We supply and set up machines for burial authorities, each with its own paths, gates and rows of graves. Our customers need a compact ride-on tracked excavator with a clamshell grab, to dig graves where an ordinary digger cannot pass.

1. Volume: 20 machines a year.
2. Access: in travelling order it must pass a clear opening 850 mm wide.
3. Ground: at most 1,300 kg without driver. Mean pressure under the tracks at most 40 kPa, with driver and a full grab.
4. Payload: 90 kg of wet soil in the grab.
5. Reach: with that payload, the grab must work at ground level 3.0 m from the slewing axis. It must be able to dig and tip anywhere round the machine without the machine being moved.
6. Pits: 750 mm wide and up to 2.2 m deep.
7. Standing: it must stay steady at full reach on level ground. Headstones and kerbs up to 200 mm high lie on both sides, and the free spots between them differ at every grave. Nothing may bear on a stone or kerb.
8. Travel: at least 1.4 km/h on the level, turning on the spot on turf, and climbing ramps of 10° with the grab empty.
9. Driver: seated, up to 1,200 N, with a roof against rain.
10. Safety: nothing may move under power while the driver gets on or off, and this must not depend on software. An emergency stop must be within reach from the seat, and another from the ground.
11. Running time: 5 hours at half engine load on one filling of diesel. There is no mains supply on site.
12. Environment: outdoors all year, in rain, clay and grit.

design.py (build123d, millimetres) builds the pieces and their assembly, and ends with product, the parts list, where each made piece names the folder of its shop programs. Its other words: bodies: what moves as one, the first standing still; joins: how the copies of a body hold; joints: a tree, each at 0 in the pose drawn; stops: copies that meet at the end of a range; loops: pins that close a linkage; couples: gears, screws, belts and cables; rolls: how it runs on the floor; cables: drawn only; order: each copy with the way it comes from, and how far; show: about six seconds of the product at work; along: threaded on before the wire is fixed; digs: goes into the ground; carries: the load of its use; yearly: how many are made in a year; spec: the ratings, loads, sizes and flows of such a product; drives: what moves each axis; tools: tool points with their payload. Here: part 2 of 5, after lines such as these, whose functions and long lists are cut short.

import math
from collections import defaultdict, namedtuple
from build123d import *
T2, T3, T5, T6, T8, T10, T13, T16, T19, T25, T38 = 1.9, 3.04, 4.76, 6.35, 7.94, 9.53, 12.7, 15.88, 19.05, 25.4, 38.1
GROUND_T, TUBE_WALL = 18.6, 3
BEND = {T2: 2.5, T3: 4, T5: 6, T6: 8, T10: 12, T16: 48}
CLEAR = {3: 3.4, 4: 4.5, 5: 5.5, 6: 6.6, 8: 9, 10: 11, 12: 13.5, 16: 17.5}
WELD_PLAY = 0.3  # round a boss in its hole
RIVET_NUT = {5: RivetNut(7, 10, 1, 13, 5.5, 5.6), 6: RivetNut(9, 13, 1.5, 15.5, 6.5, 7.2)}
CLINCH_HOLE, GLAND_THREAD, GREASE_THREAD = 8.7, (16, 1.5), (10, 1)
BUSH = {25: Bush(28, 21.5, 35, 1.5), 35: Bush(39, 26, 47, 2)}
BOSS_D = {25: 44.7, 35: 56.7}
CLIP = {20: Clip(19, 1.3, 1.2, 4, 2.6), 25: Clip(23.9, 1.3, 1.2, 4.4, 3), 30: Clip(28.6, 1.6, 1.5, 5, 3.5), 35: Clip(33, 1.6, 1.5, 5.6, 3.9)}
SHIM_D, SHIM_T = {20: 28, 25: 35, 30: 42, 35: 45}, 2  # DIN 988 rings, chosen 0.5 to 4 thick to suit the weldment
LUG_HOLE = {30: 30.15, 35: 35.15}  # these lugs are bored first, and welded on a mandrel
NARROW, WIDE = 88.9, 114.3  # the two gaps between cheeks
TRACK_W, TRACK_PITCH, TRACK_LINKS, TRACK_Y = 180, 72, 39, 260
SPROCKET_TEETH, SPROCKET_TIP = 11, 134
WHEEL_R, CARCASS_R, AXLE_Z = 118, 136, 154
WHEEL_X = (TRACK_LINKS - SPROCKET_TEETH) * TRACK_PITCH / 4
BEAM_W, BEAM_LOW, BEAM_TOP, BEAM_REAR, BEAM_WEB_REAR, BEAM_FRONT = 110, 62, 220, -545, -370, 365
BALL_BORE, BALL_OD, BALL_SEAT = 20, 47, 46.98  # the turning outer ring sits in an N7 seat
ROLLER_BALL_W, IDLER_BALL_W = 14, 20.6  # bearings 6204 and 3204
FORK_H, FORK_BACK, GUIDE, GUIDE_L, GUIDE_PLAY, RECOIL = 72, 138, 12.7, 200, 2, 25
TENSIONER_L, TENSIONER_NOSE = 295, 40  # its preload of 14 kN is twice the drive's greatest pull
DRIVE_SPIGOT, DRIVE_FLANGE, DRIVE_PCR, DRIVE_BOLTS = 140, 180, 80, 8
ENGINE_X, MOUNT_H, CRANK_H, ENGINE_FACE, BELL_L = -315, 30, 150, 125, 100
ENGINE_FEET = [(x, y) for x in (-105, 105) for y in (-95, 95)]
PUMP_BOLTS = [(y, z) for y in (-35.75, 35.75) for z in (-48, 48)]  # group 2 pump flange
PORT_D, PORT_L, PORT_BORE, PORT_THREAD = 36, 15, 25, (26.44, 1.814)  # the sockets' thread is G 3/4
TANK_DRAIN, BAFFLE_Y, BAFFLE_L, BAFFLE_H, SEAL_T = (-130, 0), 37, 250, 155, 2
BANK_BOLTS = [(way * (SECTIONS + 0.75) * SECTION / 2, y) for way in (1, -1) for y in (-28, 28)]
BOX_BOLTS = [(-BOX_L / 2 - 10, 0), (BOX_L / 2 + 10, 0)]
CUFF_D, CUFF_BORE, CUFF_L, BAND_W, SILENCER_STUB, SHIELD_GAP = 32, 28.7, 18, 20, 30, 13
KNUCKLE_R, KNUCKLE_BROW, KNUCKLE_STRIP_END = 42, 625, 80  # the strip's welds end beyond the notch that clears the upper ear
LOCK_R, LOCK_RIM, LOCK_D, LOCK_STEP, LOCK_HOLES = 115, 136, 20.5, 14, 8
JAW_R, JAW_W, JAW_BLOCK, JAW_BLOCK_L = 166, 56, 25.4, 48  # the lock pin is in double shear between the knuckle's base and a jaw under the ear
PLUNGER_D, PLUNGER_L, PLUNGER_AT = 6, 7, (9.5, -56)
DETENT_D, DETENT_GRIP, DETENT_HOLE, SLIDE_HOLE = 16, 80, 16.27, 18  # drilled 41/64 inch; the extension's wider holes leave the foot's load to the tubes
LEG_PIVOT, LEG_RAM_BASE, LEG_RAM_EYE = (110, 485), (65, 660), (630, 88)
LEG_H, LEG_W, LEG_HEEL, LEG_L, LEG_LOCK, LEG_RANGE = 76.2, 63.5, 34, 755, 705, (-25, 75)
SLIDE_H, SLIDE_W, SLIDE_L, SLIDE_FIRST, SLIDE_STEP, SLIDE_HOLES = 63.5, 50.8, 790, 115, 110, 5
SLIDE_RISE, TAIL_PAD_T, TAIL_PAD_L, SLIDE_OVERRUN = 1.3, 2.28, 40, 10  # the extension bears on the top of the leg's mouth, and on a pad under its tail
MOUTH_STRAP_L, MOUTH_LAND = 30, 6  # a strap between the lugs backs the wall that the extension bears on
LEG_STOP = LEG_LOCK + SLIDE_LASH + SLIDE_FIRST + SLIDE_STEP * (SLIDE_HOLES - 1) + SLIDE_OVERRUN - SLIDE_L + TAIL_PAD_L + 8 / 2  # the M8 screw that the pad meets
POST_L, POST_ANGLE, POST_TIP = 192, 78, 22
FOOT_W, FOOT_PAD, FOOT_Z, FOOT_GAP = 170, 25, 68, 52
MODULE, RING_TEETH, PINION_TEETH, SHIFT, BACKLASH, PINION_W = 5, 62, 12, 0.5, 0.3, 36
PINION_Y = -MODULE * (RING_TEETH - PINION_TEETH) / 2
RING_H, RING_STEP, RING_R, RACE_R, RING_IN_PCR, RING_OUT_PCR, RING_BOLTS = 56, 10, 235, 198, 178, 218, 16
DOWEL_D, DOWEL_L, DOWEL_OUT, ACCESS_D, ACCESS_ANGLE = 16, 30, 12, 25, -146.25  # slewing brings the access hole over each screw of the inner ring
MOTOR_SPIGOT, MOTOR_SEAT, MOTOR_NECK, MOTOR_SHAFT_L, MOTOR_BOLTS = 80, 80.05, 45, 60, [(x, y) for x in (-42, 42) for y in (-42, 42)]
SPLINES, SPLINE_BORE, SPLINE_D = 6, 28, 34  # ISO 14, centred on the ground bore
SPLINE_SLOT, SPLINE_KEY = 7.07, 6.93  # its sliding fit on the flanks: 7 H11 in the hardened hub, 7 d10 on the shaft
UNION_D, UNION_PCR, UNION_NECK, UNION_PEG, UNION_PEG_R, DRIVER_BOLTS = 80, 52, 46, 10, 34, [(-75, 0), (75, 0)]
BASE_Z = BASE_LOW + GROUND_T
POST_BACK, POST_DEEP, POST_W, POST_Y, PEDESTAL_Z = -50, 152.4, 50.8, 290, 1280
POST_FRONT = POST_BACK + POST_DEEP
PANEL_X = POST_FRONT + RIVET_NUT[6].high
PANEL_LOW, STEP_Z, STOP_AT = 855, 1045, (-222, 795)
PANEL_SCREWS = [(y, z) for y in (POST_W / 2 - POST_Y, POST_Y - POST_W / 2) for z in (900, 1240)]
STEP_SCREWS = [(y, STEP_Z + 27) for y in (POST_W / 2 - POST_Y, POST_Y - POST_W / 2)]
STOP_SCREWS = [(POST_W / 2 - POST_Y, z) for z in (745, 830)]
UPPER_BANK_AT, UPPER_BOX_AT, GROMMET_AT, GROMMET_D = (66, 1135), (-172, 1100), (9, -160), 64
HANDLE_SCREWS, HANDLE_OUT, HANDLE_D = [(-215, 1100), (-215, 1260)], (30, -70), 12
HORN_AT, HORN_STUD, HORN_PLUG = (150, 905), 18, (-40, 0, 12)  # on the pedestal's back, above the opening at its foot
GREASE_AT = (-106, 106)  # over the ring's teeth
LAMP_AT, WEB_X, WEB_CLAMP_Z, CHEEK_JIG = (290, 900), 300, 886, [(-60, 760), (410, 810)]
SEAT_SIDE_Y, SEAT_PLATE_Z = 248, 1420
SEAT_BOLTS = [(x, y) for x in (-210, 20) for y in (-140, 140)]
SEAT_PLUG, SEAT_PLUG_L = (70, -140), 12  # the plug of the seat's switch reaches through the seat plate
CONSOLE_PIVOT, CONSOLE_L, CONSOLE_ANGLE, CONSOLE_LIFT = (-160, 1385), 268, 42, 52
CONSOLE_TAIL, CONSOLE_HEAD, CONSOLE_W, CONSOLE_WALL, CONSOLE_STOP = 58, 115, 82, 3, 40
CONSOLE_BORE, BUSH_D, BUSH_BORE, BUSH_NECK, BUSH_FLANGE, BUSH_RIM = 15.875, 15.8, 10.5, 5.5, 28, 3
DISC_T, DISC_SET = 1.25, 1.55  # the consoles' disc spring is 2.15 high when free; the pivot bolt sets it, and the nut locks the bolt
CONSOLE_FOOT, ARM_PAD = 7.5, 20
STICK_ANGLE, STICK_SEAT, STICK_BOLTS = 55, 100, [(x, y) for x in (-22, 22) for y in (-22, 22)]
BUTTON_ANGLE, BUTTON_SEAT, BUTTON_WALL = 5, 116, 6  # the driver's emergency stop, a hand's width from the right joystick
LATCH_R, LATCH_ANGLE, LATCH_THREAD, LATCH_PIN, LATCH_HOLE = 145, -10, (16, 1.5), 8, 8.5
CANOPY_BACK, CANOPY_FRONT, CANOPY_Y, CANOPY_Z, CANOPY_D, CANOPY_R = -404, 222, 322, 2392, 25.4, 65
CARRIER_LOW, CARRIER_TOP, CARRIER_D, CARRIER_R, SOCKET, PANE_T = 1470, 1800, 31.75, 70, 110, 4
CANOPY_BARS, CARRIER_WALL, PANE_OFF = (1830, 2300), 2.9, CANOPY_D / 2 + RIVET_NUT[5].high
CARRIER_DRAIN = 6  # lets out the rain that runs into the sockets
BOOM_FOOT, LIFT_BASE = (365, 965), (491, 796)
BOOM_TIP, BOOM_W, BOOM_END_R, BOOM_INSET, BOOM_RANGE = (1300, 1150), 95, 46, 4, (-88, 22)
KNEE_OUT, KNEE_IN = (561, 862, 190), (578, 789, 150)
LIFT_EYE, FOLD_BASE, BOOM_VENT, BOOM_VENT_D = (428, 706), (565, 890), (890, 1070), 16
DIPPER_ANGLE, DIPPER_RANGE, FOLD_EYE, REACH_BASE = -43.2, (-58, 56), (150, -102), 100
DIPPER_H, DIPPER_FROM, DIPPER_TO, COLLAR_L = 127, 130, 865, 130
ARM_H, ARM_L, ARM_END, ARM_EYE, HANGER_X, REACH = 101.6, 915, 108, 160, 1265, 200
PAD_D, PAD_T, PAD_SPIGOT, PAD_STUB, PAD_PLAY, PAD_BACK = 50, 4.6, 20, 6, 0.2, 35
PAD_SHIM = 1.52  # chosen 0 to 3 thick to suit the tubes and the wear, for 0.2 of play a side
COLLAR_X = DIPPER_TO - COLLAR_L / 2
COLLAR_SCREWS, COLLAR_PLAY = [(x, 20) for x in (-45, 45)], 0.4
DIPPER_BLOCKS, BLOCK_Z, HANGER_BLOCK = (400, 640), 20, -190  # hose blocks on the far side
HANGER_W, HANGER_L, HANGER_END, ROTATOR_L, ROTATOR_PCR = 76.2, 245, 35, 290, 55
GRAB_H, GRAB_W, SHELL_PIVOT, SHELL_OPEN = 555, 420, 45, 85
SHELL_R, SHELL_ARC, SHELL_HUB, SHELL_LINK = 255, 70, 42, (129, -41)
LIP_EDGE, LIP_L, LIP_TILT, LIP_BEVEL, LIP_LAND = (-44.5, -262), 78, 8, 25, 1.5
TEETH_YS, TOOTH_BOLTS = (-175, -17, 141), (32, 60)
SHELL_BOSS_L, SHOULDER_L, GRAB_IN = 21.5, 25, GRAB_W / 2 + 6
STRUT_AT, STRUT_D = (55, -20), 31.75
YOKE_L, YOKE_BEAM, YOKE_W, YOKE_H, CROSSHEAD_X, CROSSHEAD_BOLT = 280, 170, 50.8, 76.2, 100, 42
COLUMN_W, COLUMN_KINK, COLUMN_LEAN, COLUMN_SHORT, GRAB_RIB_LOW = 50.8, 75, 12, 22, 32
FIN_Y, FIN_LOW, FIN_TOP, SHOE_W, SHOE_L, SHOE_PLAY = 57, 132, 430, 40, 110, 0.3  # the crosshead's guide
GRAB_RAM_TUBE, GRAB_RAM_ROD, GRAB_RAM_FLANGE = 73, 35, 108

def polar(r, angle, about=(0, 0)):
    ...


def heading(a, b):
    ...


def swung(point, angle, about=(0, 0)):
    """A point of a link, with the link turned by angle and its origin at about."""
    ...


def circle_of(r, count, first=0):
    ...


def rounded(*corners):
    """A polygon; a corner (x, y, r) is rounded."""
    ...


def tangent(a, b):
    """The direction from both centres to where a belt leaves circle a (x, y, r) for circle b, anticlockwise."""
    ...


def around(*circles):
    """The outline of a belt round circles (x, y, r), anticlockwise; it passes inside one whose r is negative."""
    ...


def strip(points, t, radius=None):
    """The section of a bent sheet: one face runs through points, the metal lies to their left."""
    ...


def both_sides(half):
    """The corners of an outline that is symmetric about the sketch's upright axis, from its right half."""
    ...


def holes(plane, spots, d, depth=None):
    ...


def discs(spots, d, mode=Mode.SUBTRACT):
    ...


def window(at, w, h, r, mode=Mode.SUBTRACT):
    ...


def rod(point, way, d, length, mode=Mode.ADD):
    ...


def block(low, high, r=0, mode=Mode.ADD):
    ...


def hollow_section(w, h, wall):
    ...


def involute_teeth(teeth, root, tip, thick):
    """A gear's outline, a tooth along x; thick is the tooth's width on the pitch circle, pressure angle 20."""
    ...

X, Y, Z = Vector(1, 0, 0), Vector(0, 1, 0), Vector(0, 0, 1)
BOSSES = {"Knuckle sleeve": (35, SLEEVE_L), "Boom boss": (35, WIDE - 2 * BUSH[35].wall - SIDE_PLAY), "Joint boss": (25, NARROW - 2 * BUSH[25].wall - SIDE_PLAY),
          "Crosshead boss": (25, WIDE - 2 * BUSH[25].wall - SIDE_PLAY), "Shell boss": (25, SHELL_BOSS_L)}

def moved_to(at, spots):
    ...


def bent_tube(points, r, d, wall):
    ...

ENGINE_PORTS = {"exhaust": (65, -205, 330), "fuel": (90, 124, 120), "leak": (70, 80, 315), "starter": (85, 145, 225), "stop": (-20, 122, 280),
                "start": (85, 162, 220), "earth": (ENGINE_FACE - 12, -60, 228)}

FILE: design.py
def make_jaw_block():
    with BuildPart() as bar:
        Box(JAW_BLOCK_L, JAW_BLOCK, JAW_BLOCK)
    return bar.part


def make_lock_jaw():
    with BuildPart() as jaw:
        with BuildSketch():
            add(rounded(*both_sides([(JAW_W / 2, -JAW_R, 4), (JAW_W / 2, 26 - LOCK_R, 20)])))
            discs([(0, -LOCK_R)], LOCK_D)
        extrude(amount=T10 / 2, both=True)
    return jaw.part


def make_knuckle_strip():
    with BuildPart() as plate:
        with BuildSketch():
            add(rounded((-39, -NARROW / 2), (KNUCKLE_STRIP_END, -NARROW / 2), (KNUCKLE_STRIP_END, NARROW / 2), (-39, NARROW / 2)))
            discs([(0, 0)], BOSS_D[35] + WELD_PLAY)
        extrude(amount=T10)
    return plate.part


def make_leg_tube():
    with BuildPart() as tube:
        with BuildSketch(Plane.YZ.offset(-LEG_HEEL)):
            add(hollow_section(LEG_W, LEG_H, T5))
        extrude(amount=LEG_HEEL + LEG_L)
        holes(Plane.XZ, [(0, 0)], BOSS_D[25] + WELD_PLAY)
        holes(Plane.XZ, [(LEG_LOCK, SLIDE_RISE)], DETENT_HOLE)
        holes(Plane.XY.offset(-LEG_H / 2), [(LEG_STOP, 0)], 8, 2 * T5)
    return tube.part


def make_leg_lug():
    x, low = LEG_RAM_EYE[0], 10 - LEG_H / 2
    with BuildPart() as lug:
        with BuildSketch(Plane.XZ):
            add(around((x - 40, low + 8, 8), (LEG_L - 14, low + 8, 8), (LEG_L - 14, 30, 8), (*LEG_RAM_EYE, 28)))
            discs([LEG_RAM_EYE], 25)
            discs([(LEG_LOCK, SLIDE_RISE)], DETENT_HOLE)
        extrude(amount=T8 / 2, both=True)
    return lug.part


def make_mouth_strap():
    with BuildPart() as strap:
        with BuildSketch():
            Rectangle(MOUTH_STRAP_L, LEG_W, align=(Align.MAX, Align.CENTER))
        extrude(amount=T10)
    return strap.part


def make_stop_pad():
    with BuildPart() as pad:
        with BuildSketch():
            RectangleRounded(30, 30, 5)
            discs([(0, 0)], 8)
        extrude(amount=-T5)
    return pad.part


def make_tail_pad():
    with BuildPart() as pad:
        with BuildSketch():
            Rectangle(TAIL_PAD_L, 28, align=(Align.MIN, Align.CENTER))
        extrude(amount=-TAIL_PAD_T)
    return pad.part


def mitred_tube(length, end):
    """A length of the extension's section along -x, cut at the origin to meet its fellow."""
    with BuildPart() as tube:
        with BuildSketch(Plane.YZ.offset(-length)):
            add(hollow_section(SLIDE_W, SLIDE_H, T5))
        extrude(amount=length + SLIDE_H)
        split(bisect_by=Plane((0, 0, 0), z_dir=(math.cos(math.radians(POST_ANGLE / 2)), 0, -math.sin(math.radians(POST_ANGLE / 2)))), keep=Keep.BOTTOM)
        holes(Plane.XZ, *end)
    return tube.part


def make_extension_tube():
    return mitred_tube(SLIDE_L, ([(-SLIDE_FIRST - SLIDE_STEP * k, 0) for k in range(SLIDE_HOLES)], SLIDE_HOLE))


def make_foot_post():
    return mitred_tube(POST_L + POST_TIP, ([(-POST_L, 0)], 20))


def make_post_gusset():
    with BuildPart() as gusset:
        with BuildSketch(Plane.XZ):
            low = polar(POST_L - 48, -POST_ANGLE)
            add(around((-52, 8, 12), (-52, -28, 12), (*low, 18), (4, 8, 12)))
            discs([polar(75, -POST_ANGLE - 12)], 12)
        extrude(amount=T5 / 2, both=True)
    return gusset.part


def make_foot_plate():
    with BuildPart() as plate:
        with BuildSketch():
            RectangleRounded(FOOT_W, FOOT_W, 10)
        extrude(amount=T6)
    return plate.part


def make_foot_ear():
    low = FOOT_PAD + T6 - FOOT_Z
    with BuildPart() as ear:
        with BuildSketch(Plane.XZ):
            add(around((-50, low, 0), (50, low, 0), (0, 0, 22)))
            discs([(0, 0)], 20)
        extrude(amount=T8 / 2, both=True)
    return ear.part


def make_foot_pad():
    with BuildPart() as pad:
        with BuildSketch():
            RectangleRounded(FOOT_W, FOOT_W, 10)
        extrude(amount=FOOT_PAD)
    return pad.part


# ---------------------------------------------------------------- Turret

def make_turret_base():
    with BuildPart() as base:
        with BuildSketch():
            Circle(RING_R)
            window((POST_BACK + POST_DEEP / 2 - 2, 0), POST_DEEP + 24, 2 * POST_Y + 18, 10, Mode.ADD)
            add(rounded((150, -150), (338, -78, 12), (338, 78, 12), (150, 150)))
            discs(circle_of(RING_OUT_PCR, RING_BOLTS, 11.25), CLEAR[12])
            discs([(0, 0)], UNION_D + 6)
            discs([(0, PINION_Y)], MOTOR_SEAT)
            discs(moved_to((0, PINION_Y), MOTOR_BOLTS), 12)
            discs(DRIVER_BOLTS, 8)
            discs(circle_of(RING_OUT_PCR, 2), DOWEL_D)
            discs([polar(RING_IN_PCR, ACCESS_ANGLE)], ACCESS_D)
            discs([GREASE_AT], GREASE_THREAD[0])
        extrude(amount=GROUND_T)
    return base.part


def make_turret_cheek():
    with BuildPart() as cheek:
        with BuildSketch(Plane.XZ):
            add(around((-160, BASE_Z, 0), (330, BASE_Z, 0), (*LIFT_BASE, 42), (*BOOM_FOOT, 52), (110, 1045, -200), (-20, 810, 30), (-150, 740, 10)))
            discs([BOOM_FOOT], LUG_HOLE[35])
            discs([LIFT_BASE], LUG_HOLE[30])
            discs([LAMP_AT], 8)
            discs(CHEEK_JIG, CLEAR[10])
        extrude(amount=T10 / 2, both=True)
    return cheek.part


def make_turret_web():
    with BuildPart() as web:
        with BuildSketch(Plane.YZ):
            add(rounded(*both_sides([(WIDE / 2, BASE_Z), (WIDE / 2, WEB_CLAMP_Z + 16)])))
            window((0, 780), 70, 70, 25)
            discs([(0, WEB_CLAMP_Z)], 6)
        extrude(amount=T10)
    return web.part


def make_pedestal_post():
    with BuildPart() as post:
        with BuildSketch(Plane.XY.offset(BASE_Z)):
            add(hollow_section(POST_DEEP, POST_W, TUBE_WALL))
        extrude(amount=PEDESTAL_Z - BASE_Z)
        holes(Plane.YZ.offset(POST_DEEP / 2), [(0, z) for z in sorted({z for _, z in PANEL_SCREWS + STEP_SCREWS + STOP_SCREWS})], RIVET_NUT[6].hole, 2 * T3)
    return post.part


def make_pedestal_back():
    half = POST_Y - 14
    with BuildPart() as back:
        with BuildSketch(Plane.YZ):
            add(rounded(*both_sides([(WIDE / 2 + T10 + 10, PANEL_LOW, 10), (WIDE / 2 + T10 + 10, BASE_Z + 110), (half - 60, BASE_Z + 110, 10), (half - 40, BASE_Z), (half, BASE_Z), (half, PEDESTAL_Z)])))
            discs(moved_to(UPPER_BANK_AT, BANK_BOLTS), CLEAR[8])
            discs(moved_to(UPPER_BOX_AT, [p[::-1] for p in BOX_BOLTS]), CLEAR[6])
            discs([HORN_AT], CLEAR[8])
        extrude(amount=-T5)
    return back.part


def make_pedestal_top():
    with BuildPart() as top:
        with BuildSketch():
            add(rounded((-120, -SEAT_SIDE_Y - 8, 8), (POST_BACK - 10, -POST_Y - 4, 8), (POST_FRONT + 6, -POST_Y - 4, 5), (POST_FRONT + 6, POST_Y + 4, 5), (POST_BACK - 10, POST_Y + 4, 8), (-120, SEAT_SIDE_Y + 8, 8)))
            discs([GROMMET_AT], GROMMET_D)
        extrude(amount=T6)
    return top.part


def make_front_panel():
    """Shields the driver's legs from the valve bank and its hoses, which leave under it between the cheeks."""
    with BuildPart() as panel:
        with BuildSketch(Plane.XZ):
            add(strip([(PANEL_X, PEDESTAL_Z - 4), (PANEL_X, PANEL_LOW), (PANEL_X + 28, PANEL_LOW)], T2))
        extrude(amount=POST_Y, both=True)
        with BuildSketch(Plane.YZ.offset(PANEL_X - 1)):
            discs(PANEL_SCREWS + STEP_SCREWS + HANDLE_SCREWS, CLEAR[6], Mode.ADD)
            window((0, PANEL_LOW), WIDE + 2 * T10 + 10, 60, 6, Mode.ADD)
        extrude(amount=40, mode=Mode.SUBTRACT)
    return panel.part


def make_footrest():
    back = PANEL_X + T2
    with BuildPart() as step:
        with BuildSketch(Plane.XZ):
            add(strip([(back, STEP_Z + 40), (back, STEP_Z), (back + 70, STEP_Z), (back + 70, STEP_Z - 28)], T5))
        extrude(amount=POST_Y - 8, both=True)
        holes(Plane.YZ, STEP_SCREWS, CLEAR[6])
    return step.part


def make_stop_plate():
    with BuildPart() as plate:
        with BuildSketch(Plane.YZ):
            window((-POST_Y + 60, 788), 116, 124, 5, Mode.ADD)
            discs(STOP_SCREWS, CLEAR[6])
            discs([STOP_AT], 22.3)
        extrude(amount=T2)
    return plate.part


CONSOLE_STOP_AT, CONSOLE_CABLE = polar(CONSOLE_STOP, -30, CONSOLE_PIVOT), (-40, 1320)
SWITCH_AT = polar(90, CONSOLE_ANGLE - 45, CONSOLE_PIVOT)
LATCH_AT, LATCH_HOLES = polar(LATCH_R, LATCH_ANGLE), [polar(LATCH_R, LATCH_ANGLE + lift, CONSOLE_PIVOT) for lift in (0, CONSOLE_LIFT)]


def make_seat_bracket():
    low, top, (x, z) = PEDESTAL_Z + T6, SEAT_PLATE_Z + 6, LATCH_HOLES[1]
    lobe = [(x + 65, top, 20), (x + 20, z + 20, 16), (x - 20, z + 20, 16), (x - 65, top, 20)]
    with BuildPart() as bracket:
        with BuildSketch(Plane.XZ):
            add(rounded((-112, low), (POST_FRONT + 5, low), (POST_FRONT + 5, top, 14), *lobe, (-300, top, 40),
                        (CANOPY_BACK + 30, CARRIER_LOW, 6), (CANOPY_BACK - 28, CARRIER_LOW, 4), (CANOPY_BACK - 28, CARRIER_LOW - 50, 20)))
            discs([(CANOPY_BACK, CARRIER_LOW)], CARRIER_D)
            discs([CONSOLE_PIVOT, CONSOLE_STOP_AT], 10)
            discs([SWITCH_AT], 12)
            discs(LATCH_HOLES, LATCH_HOLE)
            discs([CONSOLE_CABLE], GLAND_THREAD[0])
        extrude(amount=T8 / 2, both=True)
    return bracket.part


def make_seat_plate():
    with BuildPart() as plate:
        with BuildSketch(Plane.XZ):
            add(strip([(POST_FRONT, PEDESTAL_Z + T6), (POST_FRONT, SEAT_PLATE_Z), (-260, SEAT_PLATE_Z)], T5))
        extrude(amount=SEAT_SIDE_Y - T8, both=True)
        holes(Plane.XY, SEAT_BOLTS, CLEAR[8])
        holes(Plane.XY, [SEAT_PLUG], 20)
    return plate.part


CARRIER_PATH = [(CANOPY_BACK, y, z) for y, z in [(-CANOPY_Y, CARRIER_TOP), (-CANOPY_Y, CARRIER_LOW), (CANOPY_Y, CARRIER_LOW), (CANOPY_Y, CARRIER_TOP)]]
CANOPY_PATH = [(CANOPY_BACK, -CANOPY_Y, CARRIER_TOP - SOCKET), (CANOPY_BACK, -CANOPY_Y, CANOPY_Z), (CANOPY_FRONT, -CANOPY_Y, CANOPY_Z),
               (CANOPY_FRONT, CANOPY_Y, CANOPY_Z), (CANOPY_BACK, CANOPY_Y, CANOPY_Z), (CANOPY_BACK, CANOPY_Y, CARRIER_TOP - SOCKET)]
SOCKET_BOLTS = [(y, CARRIER_TOP - SOCKET / 2) for y in (-CANOPY_Y, CANOPY_Y)]
PANE_BACK_SCREWS = [(y, z) for y in (-CANOPY_Y, CANOPY_Y) for z in (1850, 2050, 2250)]
PANE_ROOF_SCREWS = [(x, y) for x in (-260, -80, 100) for y in (-CANOPY_Y, CANOPY_Y)]


def make_canopy_carrier():
    with BuildPart() as carrier:
        add(bent_tube(CARRIER_PATH, CARRIER_R, CARRIER_D, CARRIER_WALL))
        holes(Plane.YZ, SOCKET_BOLTS, CLEAR[6])
        holes(Plane.XY.offset(CARRIER_LOW - CARRIER_D / 2), [(CANOPY_BACK, 0)], CARRIER_DRAIN, 2 * CARRIER_WALL)
    return carrier.part


def make_canopy_frame():
    with BuildPart() as frame:
        add(bent_tube(CANOPY_PATH, CANOPY_R, CANOPY_D, TUBE_WALL))
        holes(Plane.YZ, SOCKET_BOLTS, CLEAR[6])
        holes(Plane.YZ.offset(CANOPY_BACK - CANOPY_D / 2), PANE_BACK_SCREWS, RIVET_NUT[5].hole, 8)
        holes(Plane.XY.offset(CANOPY_Z + CANOPY_D / 2), PANE_ROOF_SCREWS, RIVET_NUT[5].hole, 8)
    return frame.part


def make_canopy_bar():
    with BuildPart() as bar:
        with BuildSketch(Plane.XZ):
            Circle(CANOPY_D / 2)
            Circle(CANOPY_D / 2 - TUBE_WALL, mode=Mode.SUBTRACT)
        extrude(amount=CANOPY_Y - CANOPY_D / 2, both=True)
    return bar.part


def make_canopy_pane():
    back, top = CANOPY_BACK - PANE_OFF, CANOPY_Z + PANE_OFF
    with BuildPart() as pane:
        with BuildSketch(Plane.XZ):
            add(strip([(back, CARRIER_TOP + 10), (back, top), (CANOPY_FRONT + CANOPY_D / 2, top)], PANE_T, CANOPY_R + PANE_OFF))
        extrude(amount=CANOPY_Y + 16, both=True)
        fillet(pane.edges().filter_by(Axis.Z).group_by(Axis.X)[-1], 45)
        holes(Plane.YZ, PANE_BACK_SCREWS, 7)
        holes(Plane.XY, PANE_ROOF_SCREWS, 7)
    return pane.part


CONSOLE_CENTRE = polar(CONSOLE_L, CONSOLE_ANGLE)
CONSOLE_SCREWS = [polar(105, CONSOLE_ANGLE), polar(80, CONSOLE_ANGLE + 80, CONSOLE_CENTRE), polar(80, CONSOLE_ANGLE - 70, CONSOLE_CENTRE)]


def console_outline(inset=0):
    with BuildSketch() as outline:
        add(around((0, 0, CONSOLE_TAIL - inset), (*CONSOLE_CENTRE, CONSOLE_HEAD - inset)))
        with Locations(Location(polar(STICK_SEAT - inset + 50, STICK_ANGLE, CONSOLE_CENTRE), STICK_ANGLE)):
            Rectangle(100, 200, mode=Mode.SUBTRACT)
    return outline.sketch


def make_console_plate():
    """Drawn let down; the stop screw's head runs in the curved slot."""
    with BuildPart() as plate:
        with BuildSketch(Plane.XZ):
            add(console_outline())
            add(around((*LATCH_AT, 20), (*polar(LATCH_R, CONSOLE_ANGLE - 15), 30)))
            discs([LATCH_AT], LATCH_THREAD[0])
            discs([(0, 0)], CONSOLE_BORE)
            SlotArc(Edge.make_three_point_arc(*[polar(CONSOLE_STOP, -30 - CONSOLE_LIFT * f) for f in (0, 0.5, 1)]), 16.4, mode=Mode.SUBTRACT)
            discs(CONSOLE_SCREWS, 4)
        extrude(amount=T5 / 2, both=True)
    return plate.part


def console_flat(side, seat, angle):
    """A flat on a console's head, z out of it."""
    (x, z), (run, rise) = polar(seat, angle, CONSOLE_CENTRE), polar(1, angle)
    return Plane((x, side * CONSOLE_W / 2, z), x_dir=(0, 1, 0), z_dir=(run, 0, rise))


def stick_seat(side):
    return console_flat(side, STICK_SEAT, STICK_ANGLE)


BUTTON_FLAT = console_flat(-1, BUTTON_SEAT, BUTTON_ANGLE)


def console_shell(side):
    with BuildPart() as shell:
        with BuildSketch(Plane.XZ):
            add(console_outline())
        extrude(amount=-side * CONSOLE_W)
        fillet(shell.edges().group_by(Axis.Y)[-(side > 0)], 12)
        with BuildPart(mode=Mode.SUBTRACT) as room:
            with BuildSketch(Plane.XZ):
                add(console_outline(CONSOLE_WALL))
            extrude(amount=-side * (CONSOLE_W - CONSOLE_WALL))
            fillet(room.edges().group_by(Axis.Y)[-(side > 0)], 12 - CONSOLE_WALL)
        for x, z in CONSOLE_SCREWS:
            rod((x, 0, z), side * Y, 18, CONSOLE_W - 1)
            rod((x, side * CONSOLE_FOOT, z), side * Y, 12, CONSOLE_W, Mode.SUBTRACT)
        holes(Plane.XZ, CONSOLE_SCREWS, CLEAR[4])
        holes(Plane((0, side * CONSOLE_W / 2, -CONSOLE_TAIL), z_dir=(0, 0, -1)), [(0, 0)], 12, 8)  # the joystick's cable
        holes(stick_seat(side), [(0, 0)], 42.5, 8)
        holes(stick_seat(side), STICK_BOLTS, CLEAR[4], 8)
        if side < 0:
            rod(BUTTON_FLAT.origin, -BUTTON_FLAT.z_dir, 36, BUTTON_WALL)
            holes(BUTTON_FLAT, [(0, 0)], 22.3, 8)
    return shell.part


def make_left_console():
    return console_shell(1)


def make_right_console():
    return console_shell(-1)


def make_console_bush():
    with BuildPart() as bush:
        rod((0, 0, 0), Z, BUSH_D, BUSH_NECK)
        rod((0, 0, BUSH_NECK), Z, BUSH_FLANGE, BUSH_RIM)
        Hole(BUSH_BORE / 2)
    return bush.part


def make_arm_pad():
    with BuildPart() as pad:
        with BuildSketch():
            RectangleRounded(190, 62, 20)
        extrude(amount=ARM_PAD)
    return pad.part


def make_union_driver():
    """A fork: its slot takes the union's spindle round by one peg, and leaves it free to find its own axis."""
    with BuildPart() as driver:
        with BuildSketch():
            add(around((*DRIVER_BOLTS[0], 14), (0, -8, 32), (*DRIVER_BOLTS[1], 14), (0, 8, 32)))
            discs([(0, 0)], UNION_NECK + 6)
            window((UNION_PEG_R - 4, 0), 26, UNION_PEG + 0.3, 2)
            discs(DRIVER_BOLTS, CLEAR[8])
        extrude(amount=T8)
    return driver.part


def spline_section(width, play=0):
    with BuildSketch() as section:
        Circle((SPLINE_BORE - play) / 2)
        with PolarLocations(0, SPLINES):
            Rectangle(SPLINE_D / 2 - 10 * play, width, align=(Align.MIN, Align.CENTER))
    return section.sketch


def make_slew_pinion():
    pitch = MODULE * PINION_TEETH / 2
    with BuildPart() as pinion:
        with BuildSketch():
            add(involute_teeth(PINION_TEETH, pitch - MODULE * (1.25 - SHIFT), pitch + MODULE * (1 + SHIFT), MODULE * (math.pi / 2 + 2 * SHIFT * math.tan(math.radians(20))) - BACKLASH))
            add(spline_section(SPLINE_SLOT), mode=Mode.SUBTRACT)
        extrude(amount=PINION_W)
    return pinion.part


def make_pinion_washer():
    with BuildPart() as washer:
        with BuildSketch():
            Circle(20)
            discs([(0, 0)], CLEAR[8])
        extrude(amount=T5)
    return washer.part


# ---------------------------------------------------------------- Boom

def boom_flange(knee, outside):
    """Ends and corner of the outer face of the top (outside = 1) or the bottom flange, and its inside radius."""
    r = knee[2] - outside * BOOM_INSET
    foot, bend, tip = (0, 0, outside * (BOOM_END_R - BOOM_INSET)), (*knee[:2], r), (*BOOM_TIP, outside * (BOOM_END_R - BOOM_INSET))
    first, second = tangent(tip, bend), tangent(bend, foot)
    corner = polar(r / math.cos(math.radians((second - first) / 2)), (first + second) / 2, knee)
    return [polar(tip[2], first, tip), corner, polar(foot[2], second)][::outside], r - T6 * (outside > 0)


def make_boom_side():
    with BuildPart() as side:
        with BuildSketch(Plane.XZ):
            add(around((0, 0, BOOM_END_R), (*KNEE_IN[:2], -KNEE_IN[2]), (*BOOM_TIP, BOOM_END_R), KNEE_OUT))
            discs([(0, 0), BOOM_TIP], BOSS_D[35] + WELD_PLAY)
            discs([BOOM_VENT], BOOM_VENT_D)
        extrude(amount=T5 / 2, both=True)
    return side.part


def on_boom_back(limb, along):
    """A place on the top flange: limb 0 runs from the tip and limb 1 from the foot; x along the boom, z out of it."""
    (tip, corner, foot), _ = boom_flange(KNEE_OUT, 1)
    start = (tip, foot)[limb]
    x, z = polar(along, heading(start, corner), start)
    return Pos(x, 0, z) * Rot(0, -(heading(corner, tip), heading(foot, corner))[limb], 0)


BOOM_CLAMPS = [(1, 480), (1, 880), (0, 640), (0, 220)]


def make_boom_top():
    points, r = boom_flange(KNEE_OUT, 1)
    with BuildPart() as top:
        with BuildSketch(Plane.XZ):
            add(strip(points, T6, r))
        extrude(amount=BOOM_W / 2 - T5, both=True)
        for clamp in BOOM_CLAMPS:
            holes(Plane(on_boom_back(*clamp)), [(0, 0)], 6, 2 * T6)
    return top.part


def make_boom_bottom():
    points, r = boom_flange(KNEE_IN, -1)
    with BuildPart() as bottom:
        with BuildSketch(Plane.XZ):
            add(strip(points, T6, r))
        extrude(amount=BOOM_W / 2 - T5, both=True)
    return bottom.part


def make_knee_lug():
    with BuildPart() as lug:
        with BuildSketch(Plane.XZ):
            add(around((345, 725, 15), (*LIFT_EYE, 34), (585, 760, -95), (*FOLD_BASE, 34), (585, 995, 15), (505, 920, 70)))
            discs([LIFT_EYE, FOLD_BASE], LUG_HOLE[30])
        extrude(amount=T10 / 2, both=True)
    return lug.part


# ---------------------------------------------------------------- Dipper

def make_dipper_tube():
    with BuildPart() as tube:
        with BuildSketch(Plane.YZ.offset(DIPPER_FROM)):
            add(hollow_section(WIDE, DIPPER_H, T6))
        extrude(amount=DIPPER_TO - DIPPER_FROM)
        holes(Plane.XZ, [(COLLAR_X, 0)], PAD_D)
        holes(Plane.XY, [(COLLAR_X, 0)], PAD_D)
        holes(Plane.XZ, [(COLLAR_X + x, way * z) for x, z in COLLAR_SCREWS for way in (1, -1)], 10)
        holes(Plane.XY, [(COLLAR_X + x, 0) for x, _ in COLLAR_SCREWS], 10)
        holes(Plane.XZ.offset(-WIDE / 2), [(x, BLOCK_Z) for x in DIPPER_BLOCKS], 6, 2 * T6)
    return tube.part


def make_dipper_cheek():
    with BuildPart() as cheek:
        with BuildSketch(Plane.XZ):
            add(around((0, 0, 50), (*FOLD_EYE, 36), (255, -42, 10), (255, 42, 10)))
            discs([(0, 0)], LUG_HOLE[35])
            discs([FOLD_EYE], LUG_HOLE[30])
            discs([(REACH_BASE, 0)], 25)
        extrude(amount=T10 / 2, both=True)
    return cheek.part


def make_dipper_strip():
    with BuildPart() as plate:
        with BuildSketch(Plane.XZ):
            add(rounded((272, -22, 4), (272, -66, 4), (355, -66), (365, -78, 6), (545, -78, 6), (555, -66), (DIPPER_TO - COLLAR_L - 6, -66, 4), (DIPPER_TO - COLLAR_L - 6, -44, 4)))
        extrude(amount=T5 / 2, both=True)
    return plate.part


def make_hose_guide():
    with BuildPart() as guide:
        with BuildSketch(Plane.XZ):
            add(around((150, 55, 14), (245, 40, 14), (280, 128, 20), (190, 125, 20)))
            add(around((188, 88, 10), (248, 88, 10), (265, 122, 10), (200, 119, 10)), mode=Mode.SUBTRACT)
        extrude(amount=T6 / 2, both=True)
    return guide.part


def make_collar_half():
    half, top = WIDE / 2 + COLLAR_PLAY + T10, DIPPER_H / 2 + T10
    with BuildPart() as collar:
        with BuildSketch(Plane.YZ):
            add(strip([(half, 1), (half, top), (-half, top), (-half, 1)], T10))
        extrude(amount=COLLAR_L / 2, both=True)
        holes(Plane.XZ, COLLAR_SCREWS, CLEAR[10])
        holes(Plane.XY, [(x, 0) for x, _ in COLLAR_SCREWS], CLEAR[10])
        holes(Plane.XZ.offset(-half), [(0, BLOCK_Z)], 6, 2 * T10)
    return collar.part


def make_front_pad():
    with BuildPart() as pad:
        rod((0, 0, 0), Z, PAD_D - PAD_PLAY, PAD_T + T6)
        chamfer(pad.edges().group_by(Axis.Z)[0], 1)
    return pad.part


def make_rear_pad():
    with BuildPart() as pad:
        rod((0, 0, 0), Z, PAD_D - PAD_PLAY, PAD_T)
        chamfer(pad.edges().group_by(Axis.Z)[-1], 1)
        rod((0, 0, 0), -Z, PAD_SPIGOT - PAD_PLAY, PAD_STUB)
    return pad.part


def make_pad_shim():
    with BuildPart() as shim:
        with BuildSketch():
            Circle(PAD_D / 2 - 0.3)
            discs([(0, 0)], PAD_SPIGOT + 0.2)
        extrude(amount=PAD_SHIM)
    return shim.part


def make_telescope_tube():
    """Origin at the hanger's pin."""
    with BuildPart() as tube:
        with BuildSketch(Plane.YZ.offset(-ARM_L)):
            add(hollow_section(NARROW, ARM_H, T5))
        extrude(amount=ARM_L - ARM_END)
        holes(Plane.XZ, [(PAD_BACK - ARM_L, 0)], PAD_SPIGOT)
        holes(Plane.XY, [(PAD_BACK - ARM_L, 0)], PAD_SPIGOT)
        holes(Plane.XZ, [(-ARM_EYE, 0)], 25)
    return tube.part


def make_telescope_cheek():
    with BuildPart() as cheek:
        with BuildSketch(Plane.XZ):
            add(around((0, 0, 34), (-ARM_EYE + 5, 0, 38)))
            discs([(0, 0), (-ARM_EYE, 0)], 25)
        extrude(amount=T10 / 2, both=True)
    return cheek.part


def make_telescope_cap():
    with BuildPart() as cap:
        with BuildSketch(Plane.YZ):
            RectangleRounded(NARROW - 6, ARM_H - 6, 7)
        extrude(amount=T3)
    return cap.part


def make_hanger_tube():
    with BuildPart() as tube:
        with BuildSketch(Plane.XY.offset(HANGER_END)):
            add(hollow_section(HANGER_W, HANGER_W, T5))
        extrude(amount=-HANGER_L - 2 * HANGER_END)
        holes(Plane.XZ, [(0, 0)], BOSS_D[25] + WELD_PLAY)
        holes(Plane.YZ, [(0, -HANGER_L)], BOSS_D[25] + WELD_PLAY)
        holes(Plane.XZ.offset(-HANGER_W / 2), [(0, HANGER_BLOCK)], 6, 2 * T5)
    return tube.part


# ---------------------------------------------------------------- Grab

def column_face(z):
    """How far out the columns' outer faces lie at height z."""
    return GRAB_IN - (z - COLUMN_KINK) * math.tan(math.radians(COLUMN_LEAN))


COLUMN_TOP = GRAB_H - T25
COLUMN_L = (COLUMN_TOP - COLUMN_KINK) / math.cos(math.radians(COLUMN_LEAN)) - COLUMN_SHORT

CROSSHEAD_BOLTS = [(x, y) for x in (-CROSSHEAD_BOLT, CROSSHEAD_BOLT) for y in (-CROSSHEAD_BOLT, CROSSHEAD_BOLT)]


def make_grab_head():
    with BuildPart() as head:
        with BuildSketch():
            add(around((0, -85, 42), (12, 0, 60), (0, 85, 42), (-12, 0, 60)))
            discs([(0, 0)], 24)
            discs(circle_of(ROTATOR_PCR, 4, 45), CLEAR[10])
        extrude(amount=-T25)
    return head.part


def make_grab_column():
    """Along -z from the middle of its mitred top."""
    with BuildPart() as column:
        with BuildSketch(Plane.XY.offset(-COLUMN_L)):
            add(hollow_section(COLUMN_W, COLUMN_W, T5))
        extrude(amount=COLUMN_L + COLUMN_W)
        split(bisect_by=Plane.XY.rotated((-COLUMN_LEAN, 0, 0)), keep=Keep.BOTTOM)
    return column.part


def make_grab_foot():
    with BuildPart() as foot:
        with BuildSketch(Plane.YZ):
            add(strip([(column_face(COLUMN_KINK + 95), COLUMN_KINK + 95), (GRAB_IN, COLUMN_KINK), (GRAB_IN, -28)], T16))
        extrude(amount=SHELL_PIVOT + 28, both=True)
        with BuildSketch(Plane.XZ):  # narrowed below the bend, so that the flange lies square on the die
            add(rounded(*both_sides([(SHELL_PIVOT + 28, -28, 26), (SHELL_PIVOT + 28, 12, 30), (COLUMN_W / 2, COLUMN_KINK - 14, 12), (COLUMN_W / 2, 200)])))
        extrude(amount=2 * GRAB_IN, both=True, mode=Mode.INTERSECT)
        holes(Plane.XZ, [(-SHELL_PIVOT, 0), (SHELL_PIVOT, 0)], 20)
    return foot.part


def make_grab_rib():
    """Fills the knee of the foot, under the column's end."""
    knee = (GRAB_IN, COLUMN_KINK)
    outer = polar(COLUMN_SHORT + COLUMN_W / 2 * math.tan(math.radians(COLUMN_LEAN)), 90 + COLUMN_LEAN, knee)
    with BuildPart() as rib:
        with BuildSketch(Plane.YZ):
            add(rounded((GRAB_IN, GRAB_RIB_LOW), (*knee, BEND[T16]), outer, polar(COLUMN_W, 180 + COLUMN_LEAN, outer), (GRAB_IN - 12, GRAB_RIB_LOW)))
        extrude(amount=T16 / 2, both=True)
    return rib.part


def make_guide_fin():
    """Gives a leaning column an upright edge for the crosshead's shoes, so that unequal loads on the shells don't bend the piston rod."""
    depth = COLUMN_W / math.cos(math.radians(COLUMN_LEAN))
    with BuildPart() as fin:
        with BuildSketch(Plane.YZ):
            add(rounded((FIN_Y, FIN_LOW, 6), *((column_face(z) - depth, z) for z in (FIN_LOW, FIN_TOP)), (FIN_Y, FIN_TOP, 6)))
        extrude(amount=T16 / 2, both=True)
    return fin.part


def make_guide_shoe():
    with BuildPart() as shoe:
        with BuildSketch(Plane.XZ):
            add(rounded((0, T38 / 2 - SHOE_L, 4), (SHOE_W / 2, T38 / 2 - SHOE_L, 4), (SHOE_W, -T38 / 2), (SHOE_W, T38 / 2), (0, T38 / 2, 4)))
        extrude(amount=T16 / 2, both=True)
    return shoe.part


CROSSHEAD_W = BOSSES["Crosshead boss"][1] - 2


def make_crosshead_plate():
    with BuildPart() as plate:
        with BuildSketch():
            Rectangle(2 * CROSSHEAD_X - BOSS_D[25], CROSSHEAD_W)
            discs([(0, 0)], GRAB_RAM_TUBE + 3)
            discs(CROSSHEAD_BOLTS, CLEAR[10])
        extrude(amount=T38 / 2, both=True)
    return plate.part


def make_yoke_strap():
    with BuildPart() as strap:
        with BuildSketch(Plane.XZ):
            add(around((0, 0, 25), (25, YOKE_BEAM + 38, 6), (-25, YOKE_BEAM + 38, 6)))
            discs([(0, 0)], 20)
        extrude(amount=T16 / 2, both=True)
    return strap.part


def make_yoke_beam():
    with BuildPart() as beam:
        with BuildSketch(Plane.XZ):
            add(hollow_section(YOKE_W, YOKE_H, T5))
        extrude(amount=GRAB_IN, both=True)
    return beam.part


def make_yoke_ear():
    low = YOKE_BEAM + YOKE_H / 2 - YOKE_L
    with BuildPart() as ear:
        with BuildSketch(Plane.XZ):
            add(around((-17, low, 0), (17, low, 0), (0, 0, 26)))
            discs([(0, 0)], 25)
        extrude(amount=T10 / 2, both=True)
    return ear.part


SHELL_CENTRE, LIP_ROOT = swung((LIP_L, SHELL_R), LIP_TILT, LIP_EDGE), polar(LIP_L, LIP_TILT, LIP_EDGE)


def make_shell_side():
    with BuildPart() as side:
        with BuildSketch(Plane.XZ):
            heel = polar(SHELL_R, LIP_TILT + SHELL_ARC + 1 - 90, SHELL_CENTRE)
            with BuildLine():
                Polyline(LIP_ROOT, LIP_EDGE, (LIP_EDGE[0], -SHELL_HUB), (-SHELL_HUB, 0))
                top = polar(SHELL_HUB, tangent((*heel, 0), (0, 0, SHELL_HUB)))
                RadiusArc((-SHELL_HUB, 0), top, SHELL_HUB)
                Line(top, heel)
                RadiusArc(heel, LIP_ROOT, SHELL_R)
            make_face()
            discs([(0, 0), SHELL_LINK], BOSS_D[25] + WELD_PLAY)
        extrude(amount=T6 / 2, both=True)
    return side.part


def make_shell_back():
    with BuildPart() as back:
        with BuildSketch(Plane.XZ):
            with Locations(SHELL_CENTRE):
                Circle(SHELL_R)
                Circle(SHELL_R - T5, mode=Mode.SUBTRACT)
            add(rounded(SHELL_CENTRE, *[polar(2 * SHELL_R, LIP_TILT - 90 + arc, SHELL_CENTRE) for arc in (0, SHELL_ARC)]), mode=Mode.INTERSECT)
        extrude(amount=GRAB_W / 2 - T6, both=True)
    return back.part


def make_shell_strut():
    """Holds the sides apart against the columns' inward pull."""
    with BuildPart() as strut:
        with BuildSketch(Plane.XZ):
            Circle(STRUT_D / 2)
            Circle(STRUT_D / 2 - TUBE_WALL, mode=Mode.SUBTRACT)
        extrude(amount=GRAB_W / 2 - T6, both=True)
    return strut.part


def make_shell_lip():
    with BuildPart() as lip:
        with BuildSketch(Plane.XZ):
            run = (T10 - LIP_LAND) / math.tan(math.radians(LIP_BEVEL))
            add(rounded((0, 0), (LIP_L, 0), (LIP_L, T10), (run, T10), (0, LIP_LAND)))
        extrude(amount=GRAB_W / 2 - T6, both=True)
        holes(Plane.XY, [(x, y) for x in TOOTH_BOLTS for y in TEETH_YS], CLEAR[10])
    return lip.part


def make_side_cutter():
    with BuildPart() as cutter:
        with BuildSketch(Plane.XZ):
            back = polar(38, LIP_TILT, LIP_EDGE)
            add(rounded(LIP_EDGE, (*back, 3), (back[0], -75, 6), (LIP_EDGE[0], -60, 2)))
        extrude(amount=T5 / 2, both=True)
    return cutter.part


# ---------------------------------------------------------------- Standard parts

HEX = {4: (7, 2.8, 3.2), 5: (8, 3.5, 4.7), 6: (10, 4, 5.2), 8: (13, 5.3, 6.8), 10: (16, 6.4, 8.4), 12: (18, 7.5, 10.8), 16: (24, 10, 14.8), 20: (30, 12.5, 10)}  # flats, head, nut (M20: thin)
CAP = {3: (5.5, 2.5), 4: (7, 3), 5: (8.5, 4), 6: (10, 5), 8: (13, 6), 10: (16, 8), 12: (18, 10)}  # head, socket
NYLON_NUT = {4: 5, 6: 7, 8: 9.2, 10: 11.4, 16: 19.6}  # height over the insert
BUTTON = {4: (7.6, 2.2, 2.5), 5: (9.5, 2.75, 3), 6: (10.5, 3.3, 4), 8: (14, 4.4, 5)}  # head, height, socket


def hexagon(flats, z, height, mode=Mode.ADD):
    with BuildSketch(Plane.XY.offset(z)) as outline:
        RegularPolygon(flats / 2, 6, major_radius=False)
    extrude(outline.sketch, amount=height, mode=mode)


def make_hex_bolt(d, length):
    with BuildPart() as bolt:
        hexagon(HEX[d][0], 0, HEX[d][1])
        rod((0, 0, 0), -Z, d, length)
    return bolt.part


def make_cap_screw(d, length):
    with BuildPart() as screw:
        rod((0, 0, 0), Z, CAP[d][0], d)
        chamfer(screw.edges().group_by(Axis.Z)[-1], d / 10)
        hexagon(CAP[d][1], d, -0.55 * d, Mode.SUBTRACT)
        rod((0, 0, 0), -Z, d, length)
    return screw.part


def make_button_screw(d, length):
    head, high, socket = BUTTON[d]
    with BuildPart() as screw:
        with BuildSketch(Plane.XZ):
            add(rounded((0, -length), (d / 2, -length), (d / 2, 0), (head / 2, 0), (head / 2, 0.15 * high), (0.36 * head, high, 0.4 * high), (0, high)))
        revolve(axis=Axis.Z)
        hexagon(socket, high, -0.65 * high, Mode.SUBTRACT)
    return screw.part


def make_nut(d):
    with BuildPart() as nut:
        hexagon(HEX[d][0], 0, HEX[d][2])
        if d in NYLON_NUT:
            rod((0, 0, 0), Z, 0.9 * HEX[d][0], NYLON_NUT[d])
        Hole(d / 2)
    return nut.part


def make_flange_nut():
    with BuildPart() as nut:
        rod((0, 0, 0), Z, 14.2, 1.1)
        hexagon(10, 0, 6)
        Hole(3)
    return nut.part


def make_clinch_nut():
    with BuildPart() as nut:
        rod((0, 0, 0), Z, 11, 4)
        rod((0, 0, 0), -Z, CLINCH_HOLE, 0.9)
        Hole(3)
    return nut.part


def make_rivet_nut(d):
    """Drawn before its neck is folded."""
    size = RIVET_NUT[d]
    with BuildPart() as nut:
        rod((0, 0, 0), Z, size.head, size.high)
        rod((0, 0, 0), -Z, size.hole - 0.1, size.length - size.high)
        Hole(d / 2)
        rod((0, 0, size.high), -Z, size.neck, size.length - size.thread, Mode.SUBTRACT)
    return nut.part


def make_weld_stud():
    with BuildPart() as stud:
        rod((0, 0, 0), Z, 7.5, 1)
        chamfer(stud.edges().group_by(Axis.Z)[-1], 0.25)
        rod((0, 0, 0), Z, 5.34, 2)
        rod((0, 0, 2), Z, 6, 10)
        chamfer(stud.edges().group_by(Axis.Z)[-1], 0.6)
    return stud.part


def make_cable_gland():
    with BuildPart() as body:
        rod((0, 0, 5.5), Z, 21.2, 19.5)
        chamfer(body.edges().group_by(Axis.Z)[-1], 3)
        rod((0, 0, 0), Z, 15.2, 6)
        hexagon(19, 0, 3.5)
        rod((0, 0, 0), -Z, GLAND_THREAD[0], 8)
        Hole(5.1)
    return body.part


def make_grease_nipple():
    with BuildPart() as nipple:
        with BuildSketch(Plane.XZ):
            add(rounded((0, -5.5), (5, -5.5), (5, 3), (3, 3), (2.45, 4.4), (2.45, 5.8), (3.25, 6.8), (3.25, 7.9), (1.6, 10.5), (0, 10.5)))
        revolve(axis=Axis.Z)
        hexagon(11, 0, 3)
    return nipple.part


def make_shoulder_screw():
    """ISO 7379, 25 x 25, M20; origin under the head."""
    with BuildPart() as screw:
        rod((0, 0, 0), Z, 36, 16)
        hexagon(12, 16, -10, Mode.SUBTRACT)
        rod((0, 0, 0), -Z, 24.96, SHOULDER_L)
        rod((0, 0, -SHOULDER_L), -Z, 20, 27)
    return screw.part


def make_circlip(d):
    clip = CLIP[d]
    with BuildPart() as ring:
        with BuildSketch():
            discs([(0, 0.2 * clip.back)], clip.groove + 1.6 * clip.back, Mode.ADD)
            window((0, -clip.groove / 2 - clip.lug / 2 + 1), 12.5, clip.lug + 1, 1, Mode.ADD)
            discs([(0, 0)], clip.groove)
            Rectangle(4.2, d, align=(Align.CENTER, Align.MAX), mode=Mode.SUBTRACT)
            discs([(x, -clip.groove / 2 - clip.lug / 2 + 0.7) for x in (-4.2, 4.2)], 2)
        extrude(amount=clip.thick)
    return ring.part


def make_bush(d):
    size = BUSH[d]
    with BuildPart() as bush:
        rod((0, 0, 0), Z, size.flange, size.wall)
        rod((0, 0, 0), -Z, size.seat, size.length - size.wall)
        chamfer(bush.edges().group_by(Axis.Z)[0], 0.4)
        Hole(d / 2)
    return bush.part


def ring_of(inside, outside, width):
    with BuildPart() as ring:
        rod((0, 0, 0), Z, outside, width)
        Hole(inside / 2)
    return ring.part


def make_large_washer():
    return ring_of(5.3, 15, 1)


def make_spring_washer():
    return ring_of(8.8, 14.8, 2)


def make_disc_spring():
    inner, outer = 16.3 / 2, 31.5 / 2
    with BuildPart() as disc:
        with BuildSketch(Plane.XZ):
            add(rounded((outer - 1, 0), (outer, 0), (outer, DISC_T), (inner + 1, DISC_SET), (inner, DISC_SET), (inner, DISC_SET - DISC_T)))
        revolve(axis=Axis.Z)
    return disc.part


def make_bearing_inner_ring():
    return ring_of(BALL_BORE, 28.6, ROLLER_BALL_W)


def make_bearing_outer_ring():
    return ring_of(28.8, BALL_OD, ROLLER_BALL_W)


def make_idler_bearing_inner_ring():
    return ring_of(BALL_BORE, 28.6, IDLER_BALL_W)


def make_idler_bearing_outer_ring():
    return ring_of(28.8, BALL_OD, IDLER_BALL_W)


def make_shim(d):
    return ring_of(d + 0.1, SHIM_D[d], SHIM_T)


def make_sealing_ring():
    return ring_of(27, 32, SEAL_T)


def make_drain_plug():
    """DIN 908, G 3/4; origin under the collar."""
    with BuildPart() as plug:
        rod((0, 0, 0), Z, 32, 4)
        rod((0, 0, 0), -Z, PORT_THREAD[0], 16)
        hexagon(12, 4, -9, Mode.SUBTRACT)
    return plug.part


def make_dowel():
    with BuildPart() as dowel:
        rod((0, 0, DOWEL_OUT), -Z, DOWEL_D + 0.02, DOWEL_L)
        chamfer(dowel.edges().filter_by(GeomType.CIRCLE), 1)
    return dowel.part


def make_ball_plunger():
    """Origin at its face; the ball, which stands out 1.5, is drawn pressed in."""
    with BuildPart() as plunger:
        rod((0, 0, 0), -Z, PLUNGER_D + 0.04, PLUNGER_L)
        with Locations((0, 0, -2.1)):
            Sphere(2.5)
    return plunger.part


def make_latch_body():
    """Index plunger; origin at the end of its thread."""
    with BuildPart() as body:
        rod((0, 0, 0), Z, LATCH_THREAD[0], 26)
        hexagon(19, 26, 8)
        Hole(LATCH_PIN / 2 + 0.05)
        rod((0, 0, 10), Z, 11.2, 4 + LATCH_PIN, Mode.SUBTRACT)
    return body.part


def make_latch_pin():
    with BuildPart() as pin:
        with BuildSketch(Plane.XZ):
            add(rounded((0, 34), (9, 34), (9, 48), (15.5, 54), (15.5, 63, 4), (0, 63)))
        revolve(axis=Axis.Z)
        rod((0, 0, 34), -Z, LATCH_PIN, 34 + LATCH_PIN)
        chamfer(pin.edges().group_by(Axis.Z)[0], 0.8)
        rod((0, 0, 10), Z, 11, 4)
    return pin.part


def make_latch_nut():
    with BuildPart() as nut:
        hexagon(24, 0, 8)
        Hole(LATCH_THREAD[0] / 2)
    return nut.part


def make_length_pin():
    with BuildPart() as pin:
        rod((0, 0, 0), -Z, DETENT_D, DETENT_GRIP + 15)
        chamfer(pin.edges().group_by(Axis.Z)[0], 2.4)
        rod((0, 0, 0), Z, 22, 4)
        block((-3.5, -7, 4), (3.5, 7, 16))
        with Locations((0, 17.5, 13)):
            Torus(18.7, 1.3)
        rod((DETENT_D / 2, 0, -DETENT_GRIP - 3), -X, 6.4, 4, Mode.SUBTRACT)
        with Locations((DETENT_D / 2 - 3.1, 0, -DETENT_GRIP - 3)):
            Sphere(3)  # the spring ball, drawn pressed in
    return pin.part


# ---------------------------------------------------------------- Units as sold

def on_track(s):
    """A place s along the track's cord from under the sprocket; z points out of the track, from the wheels' centre line."""
    straight, round_end = 2 * WHEEL_X, SPROCKET_TEETH * TRACK_PITCH / 2
    laps, s = divmod(s, straight + round_end)
    place = Pos(WHEEL_X, 0, 0) * Rot(0, 180 - 180 * min(s / round_end, 1), 0) * Pos(-max(s - round_end, 0), 0, 0)
    return Rot(0, 180 * laps, 0) * place


def make_track():
    links = [TRACK_PITCH * k for k in range(TRACK_LINKS)]
    with BuildPart() as track:
        with BuildSketch(Plane.XZ):
            SlotCenterToCenter(2 * WHEEL_X, 2 * CARCASS_R)
            SlotCenterToCenter(2 * WHEEL_X, 2 * WHEEL_R, mode=Mode.SUBTRACT)
        extrude(amount=TRACK_W / 2, both=True)
        lugs = []
        for side in (1, -1):
            tread = Solid.extrude(Pos(0, 0, CARCASS_R - 8) * rounded((-26, side * 16), (-2, side * 16), (24, side * (TRACK_W / 2 - 1)), (-2, side * (TRACK_W / 2 - 1))), (0, 0, AXLE_Z - CARCASS_R + 10))
            guide = Solid.extrude(Plane.XZ.offset(-side * 15) * rounded((-15, WHEEL_R + 2), (-8, WHEEL_R - 21), (8, WHEEL_R - 21), (15, WHEEL_R + 2)), (0, side * 14, 0))
            lugs += [on_track(s + TRACK_PITCH / 2) * lug for s in links for lug in (tread, guide)]
        add(lugs)
        with BuildSketch(Plane.XZ):
            SlotCenterToCenter(2 * WHEEL_X, 2 * AXLE_Z)
        extrude(amount=TRACK_W, both=True, mode=Mode.INTERSECT)
        add([on_track(s) * Solid.make_box(42, 24, 40, Plane((-21, -12, WHEEL_R - 8))) for s in links], mode=Mode.SUBTRACT)
    return track.part


DRUM_FACE = BEAM_W / 2 - T16 / 2
DRIVE_PORTS = [(-45, y, -88) for y in (-14, 14)]


def make_travel_drive_case():
    """z points out through the sprocket, from the motor plate's outer face."""
    with BuildPart() as case:
        rod((0, 0, 0), Z, DRIVE_FLANGE, 18)
        rod((0, 0, 18), Z, 100, 60)
        rod((0, 0, 0), -Z, DRIVE_SPIGOT - 0.1, 16)
        rod((0, 0, -16), -Z, 122, 54)
        block((-30, -42, -106), (45, 42, -70), 5)
        for x, y, z in DRIVE_PORTS:
            rod((x, y, z), X, 20, 18)
        holes(Plane.XY.offset(9), circle_of(DRIVE_PCR, DRIVE_BOLTS, 22.5), 10, 9)
    return case.part


def make_travel_drive_drum():
    with BuildPart() as drum:
        rod((0, 0, 18.3), Z, 146, 13)
        rod((0, 0, DRUM_FACE), -Z, DRIVE_FLANGE, 16)
        rod((0, 0, DRUM_FACE), Z, DRIVE_SPIGOT - 0.1, 72)
        fillet(drum.edges().group_by(Axis.Z)[-1], 10)
        rod((0, 0, 0), Z, 100.2, 78.3, Mode.SUBTRACT)
        holes(Plane.XY.offset(DRUM_FACE + 72), circle_of(42, 2, 90), 14, 3)  # oil plugs
        holes(Plane.XY.offset(DRUM_FACE - 8), circle_of(DRIVE_PCR, DRIVE_BOLTS), 10, 8)
    return drum.part


def make_tensioner_body():
    """Origin on the idler's fork, z toward the stop; the recoil spring lies round the grease cylinder."""
    with BuildPart() as body:
        rod((0, 0, TENSIONER_NOSE), Z, 36, TENSIONER_L - TENSIONER_NOSE)
        for z in (TENSIONER_NOSE, TENSIONER_L - 55):
            rod((0, 0, z), Z, 62, 10)
        for k in range(11):
            with Locations((0, 0, TENSIONER_NOSE + 18 + 17.4 * k)):
                Torus(24, 7)
        rod((0, 0, TENSIONER_L), Z, 16, T13 + 20)
        rod((0, 0, TENSIONER_L - 30), X, 10, 34)  # grease valve
        rod((0, 0, 0), Z, 25.1, 105 + RECOIL, Mode.SUBTRACT)
    return body.part


def make_tensioner_ram():
    with BuildPart() as ram:
        rod((0, 0, 0), Z, 25, 105)
        rod((0, 0, 0), Z, 44, 10)
        rod((0, 0, 0), Z, 12, 24, Mode.SUBTRACT)
    return ram.part


BELL_BOLTS = [(y, CRANK_H + z) for y, z in circle_of(70, 4, 45)]


def make_engine():
    """Origin between the feet; the crankshaft points to +x."""
    with BuildPart() as engine:
        block((-125, -115, 0), (125, 115, 22), 4)
        block((-100, -105, 15), (ENGINE_FACE - 12, 105, 260), 18)
        rod((ENGINE_FACE, 0, CRANK_H), -X, 170, 20)
        rod((-90, 0, CRANK_H + 4), -X, 296, 58)  # blower housing
        rod((-148, 0, CRANK_H + 4), -X, 200, 12)
        block((-140, -95, 250), (-50, 95, 420), 20)
        for k in range(10):  # cylinder and head
            block((-55, -72, 262 + 16 * k), (80, 72, 268 + 16 * k))
        rod((10, 0, 250), Z, 104, 170)
        block((-45, -52, 412), (68, 52, 462), 14)
        block((-95, 75, 300), (60, 195, 425), 22)  # air cleaner
        rod((-80, -130, 360), X, 116, 175)  # silencer
        rod((10, -50, 375), -Y, 36, 50)
        rod(ENGINE_PORTS["exhaust"], Y, CUFF_D, 45)
        rod(ENGINE_PORTS["exhaust"], Y, CUFF_BORE, CUFF_L, Mode.SUBTRACT)
        rod((-90, 140, 205), X, 72, 175)  # starter
        rod((70, 70, 275), Z, 34, 40)  # injection pump
        rod((70, 70, 300), X, 10, 40)
        rod((118, 70, 268), Z, 46, 66)  # fuel filter with water trap
        rod((55, 100, 120), Y, 50, 38)  # lift pump, below the tank's floor
        rod(ENGINE_PORTS["fuel"], -X, 10, 20)
        rod((-20, 60, 280), Y, 30, 62)  # stop solenoid
        holes(Plane.XY, ENGINE_FEET, 8, 22)
        holes(Plane.YZ.offset(ENGINE_FACE), BELL_BOLTS, 8, 18)
        rod((ENGINE_FACE, 0, CRANK_H), -X, 25.1, 40.2, Mode.SUBTRACT)
        rod((ENGINE_FACE - 30, 0, CRANK_H), -X, 36, 10.2, Mode.SUBTRACT)
    return engine.part


def keyed_shaft(d, key, length, buried):
    """Along z from a collar that runs in its housing; the key lies toward x."""
    with BuildPart() as shaft:
        rod((0, 0, -buried), Z, d, buried + length)
        chamfer(shaft.edges().group_by(Axis.Z)[-1], 0.8)
        rod((0, 0, -buried), Z, d + 10, 9.8)
        block((0, -key / 2, length - 30), (d / 2 + 3, key / 2, length - 2))
    return shaft.part


def make_crankshaft():
    return keyed_shaft(25, 8, 50, 40)


def make_pump_shaft():
    return keyed_shaft(18, 6, 44, 40)


def make_coupling():
    with BuildPart() as coupling:
        rod((0, 0, 16), Z, 56, BELL_L - 28)
        rod((0, 0, 46), Z, 64, 14)
        for d, key, z, way in ((25, 8, 50, -1), (18, 6, BELL_L - 44, 1)):
            rod((0, 0, z), way * Z, d, 50, Mode.SUBTRACT)
            block((0, -key / 2, min(z, z + way * 50)), (d / 2 + 3.3, key / 2, max(z, z + way * 50)), mode=Mode.SUBTRACT)
    return coupling.part


def make_bell_housing():
    with BuildPart() as bell:
        rod((0, 0, 0), X, 166, 12)
        rod((0, 0, 0), X, 96, BELL_L)
        block((BELL_L - 16, -48, -60), (BELL_L, 48, 60))
        rod((0, 0, 0), X, 80, BELL_L - 10, Mode.SUBTRACT)
        holes(Plane.YZ, [(0, 0)], 36.6)
        holes(Plane.YZ, circle_of(70, 4, 45), CLEAR[8], 12)
        holes(Plane.YZ.offset(BELL_L), PUMP_BOLTS, 8, 16)
    return bell.part


PUMP_PORTS = [(55, y, -28) for y in (-62, 62)]  # suction, pressure


def make_pump():
    with BuildPart() as pump:
        block((0, -46, -58), (16, 46, 58))
        block((16, -42, -38), (98, 42, 38), 7)
        rod((0, 0, 0), -X, 36.5, 5)
        block((40, -77, -14), (70, 77, 6), 3)
        for port in PUMP_PORTS:
            rod(port, Z, 24, 16)
        holes(Plane.YZ, PUMP_BOLTS, CLEAR[8], 16)
        rod((-5, 0, 0), X, 18.1, 45.2, Mode.SUBTRACT)
        rod((30, 0, 0), X, 29, 10.2, Mode.SUBTRACT)
    return pump.part


def make_engine_mount():
    with BuildPart() as mount:
        rod((0, 0, 0), Z, 40, MOUNT_H)
        rod((0, 0, -18), Z, 8, MOUNT_H + 36)
    return mount.part
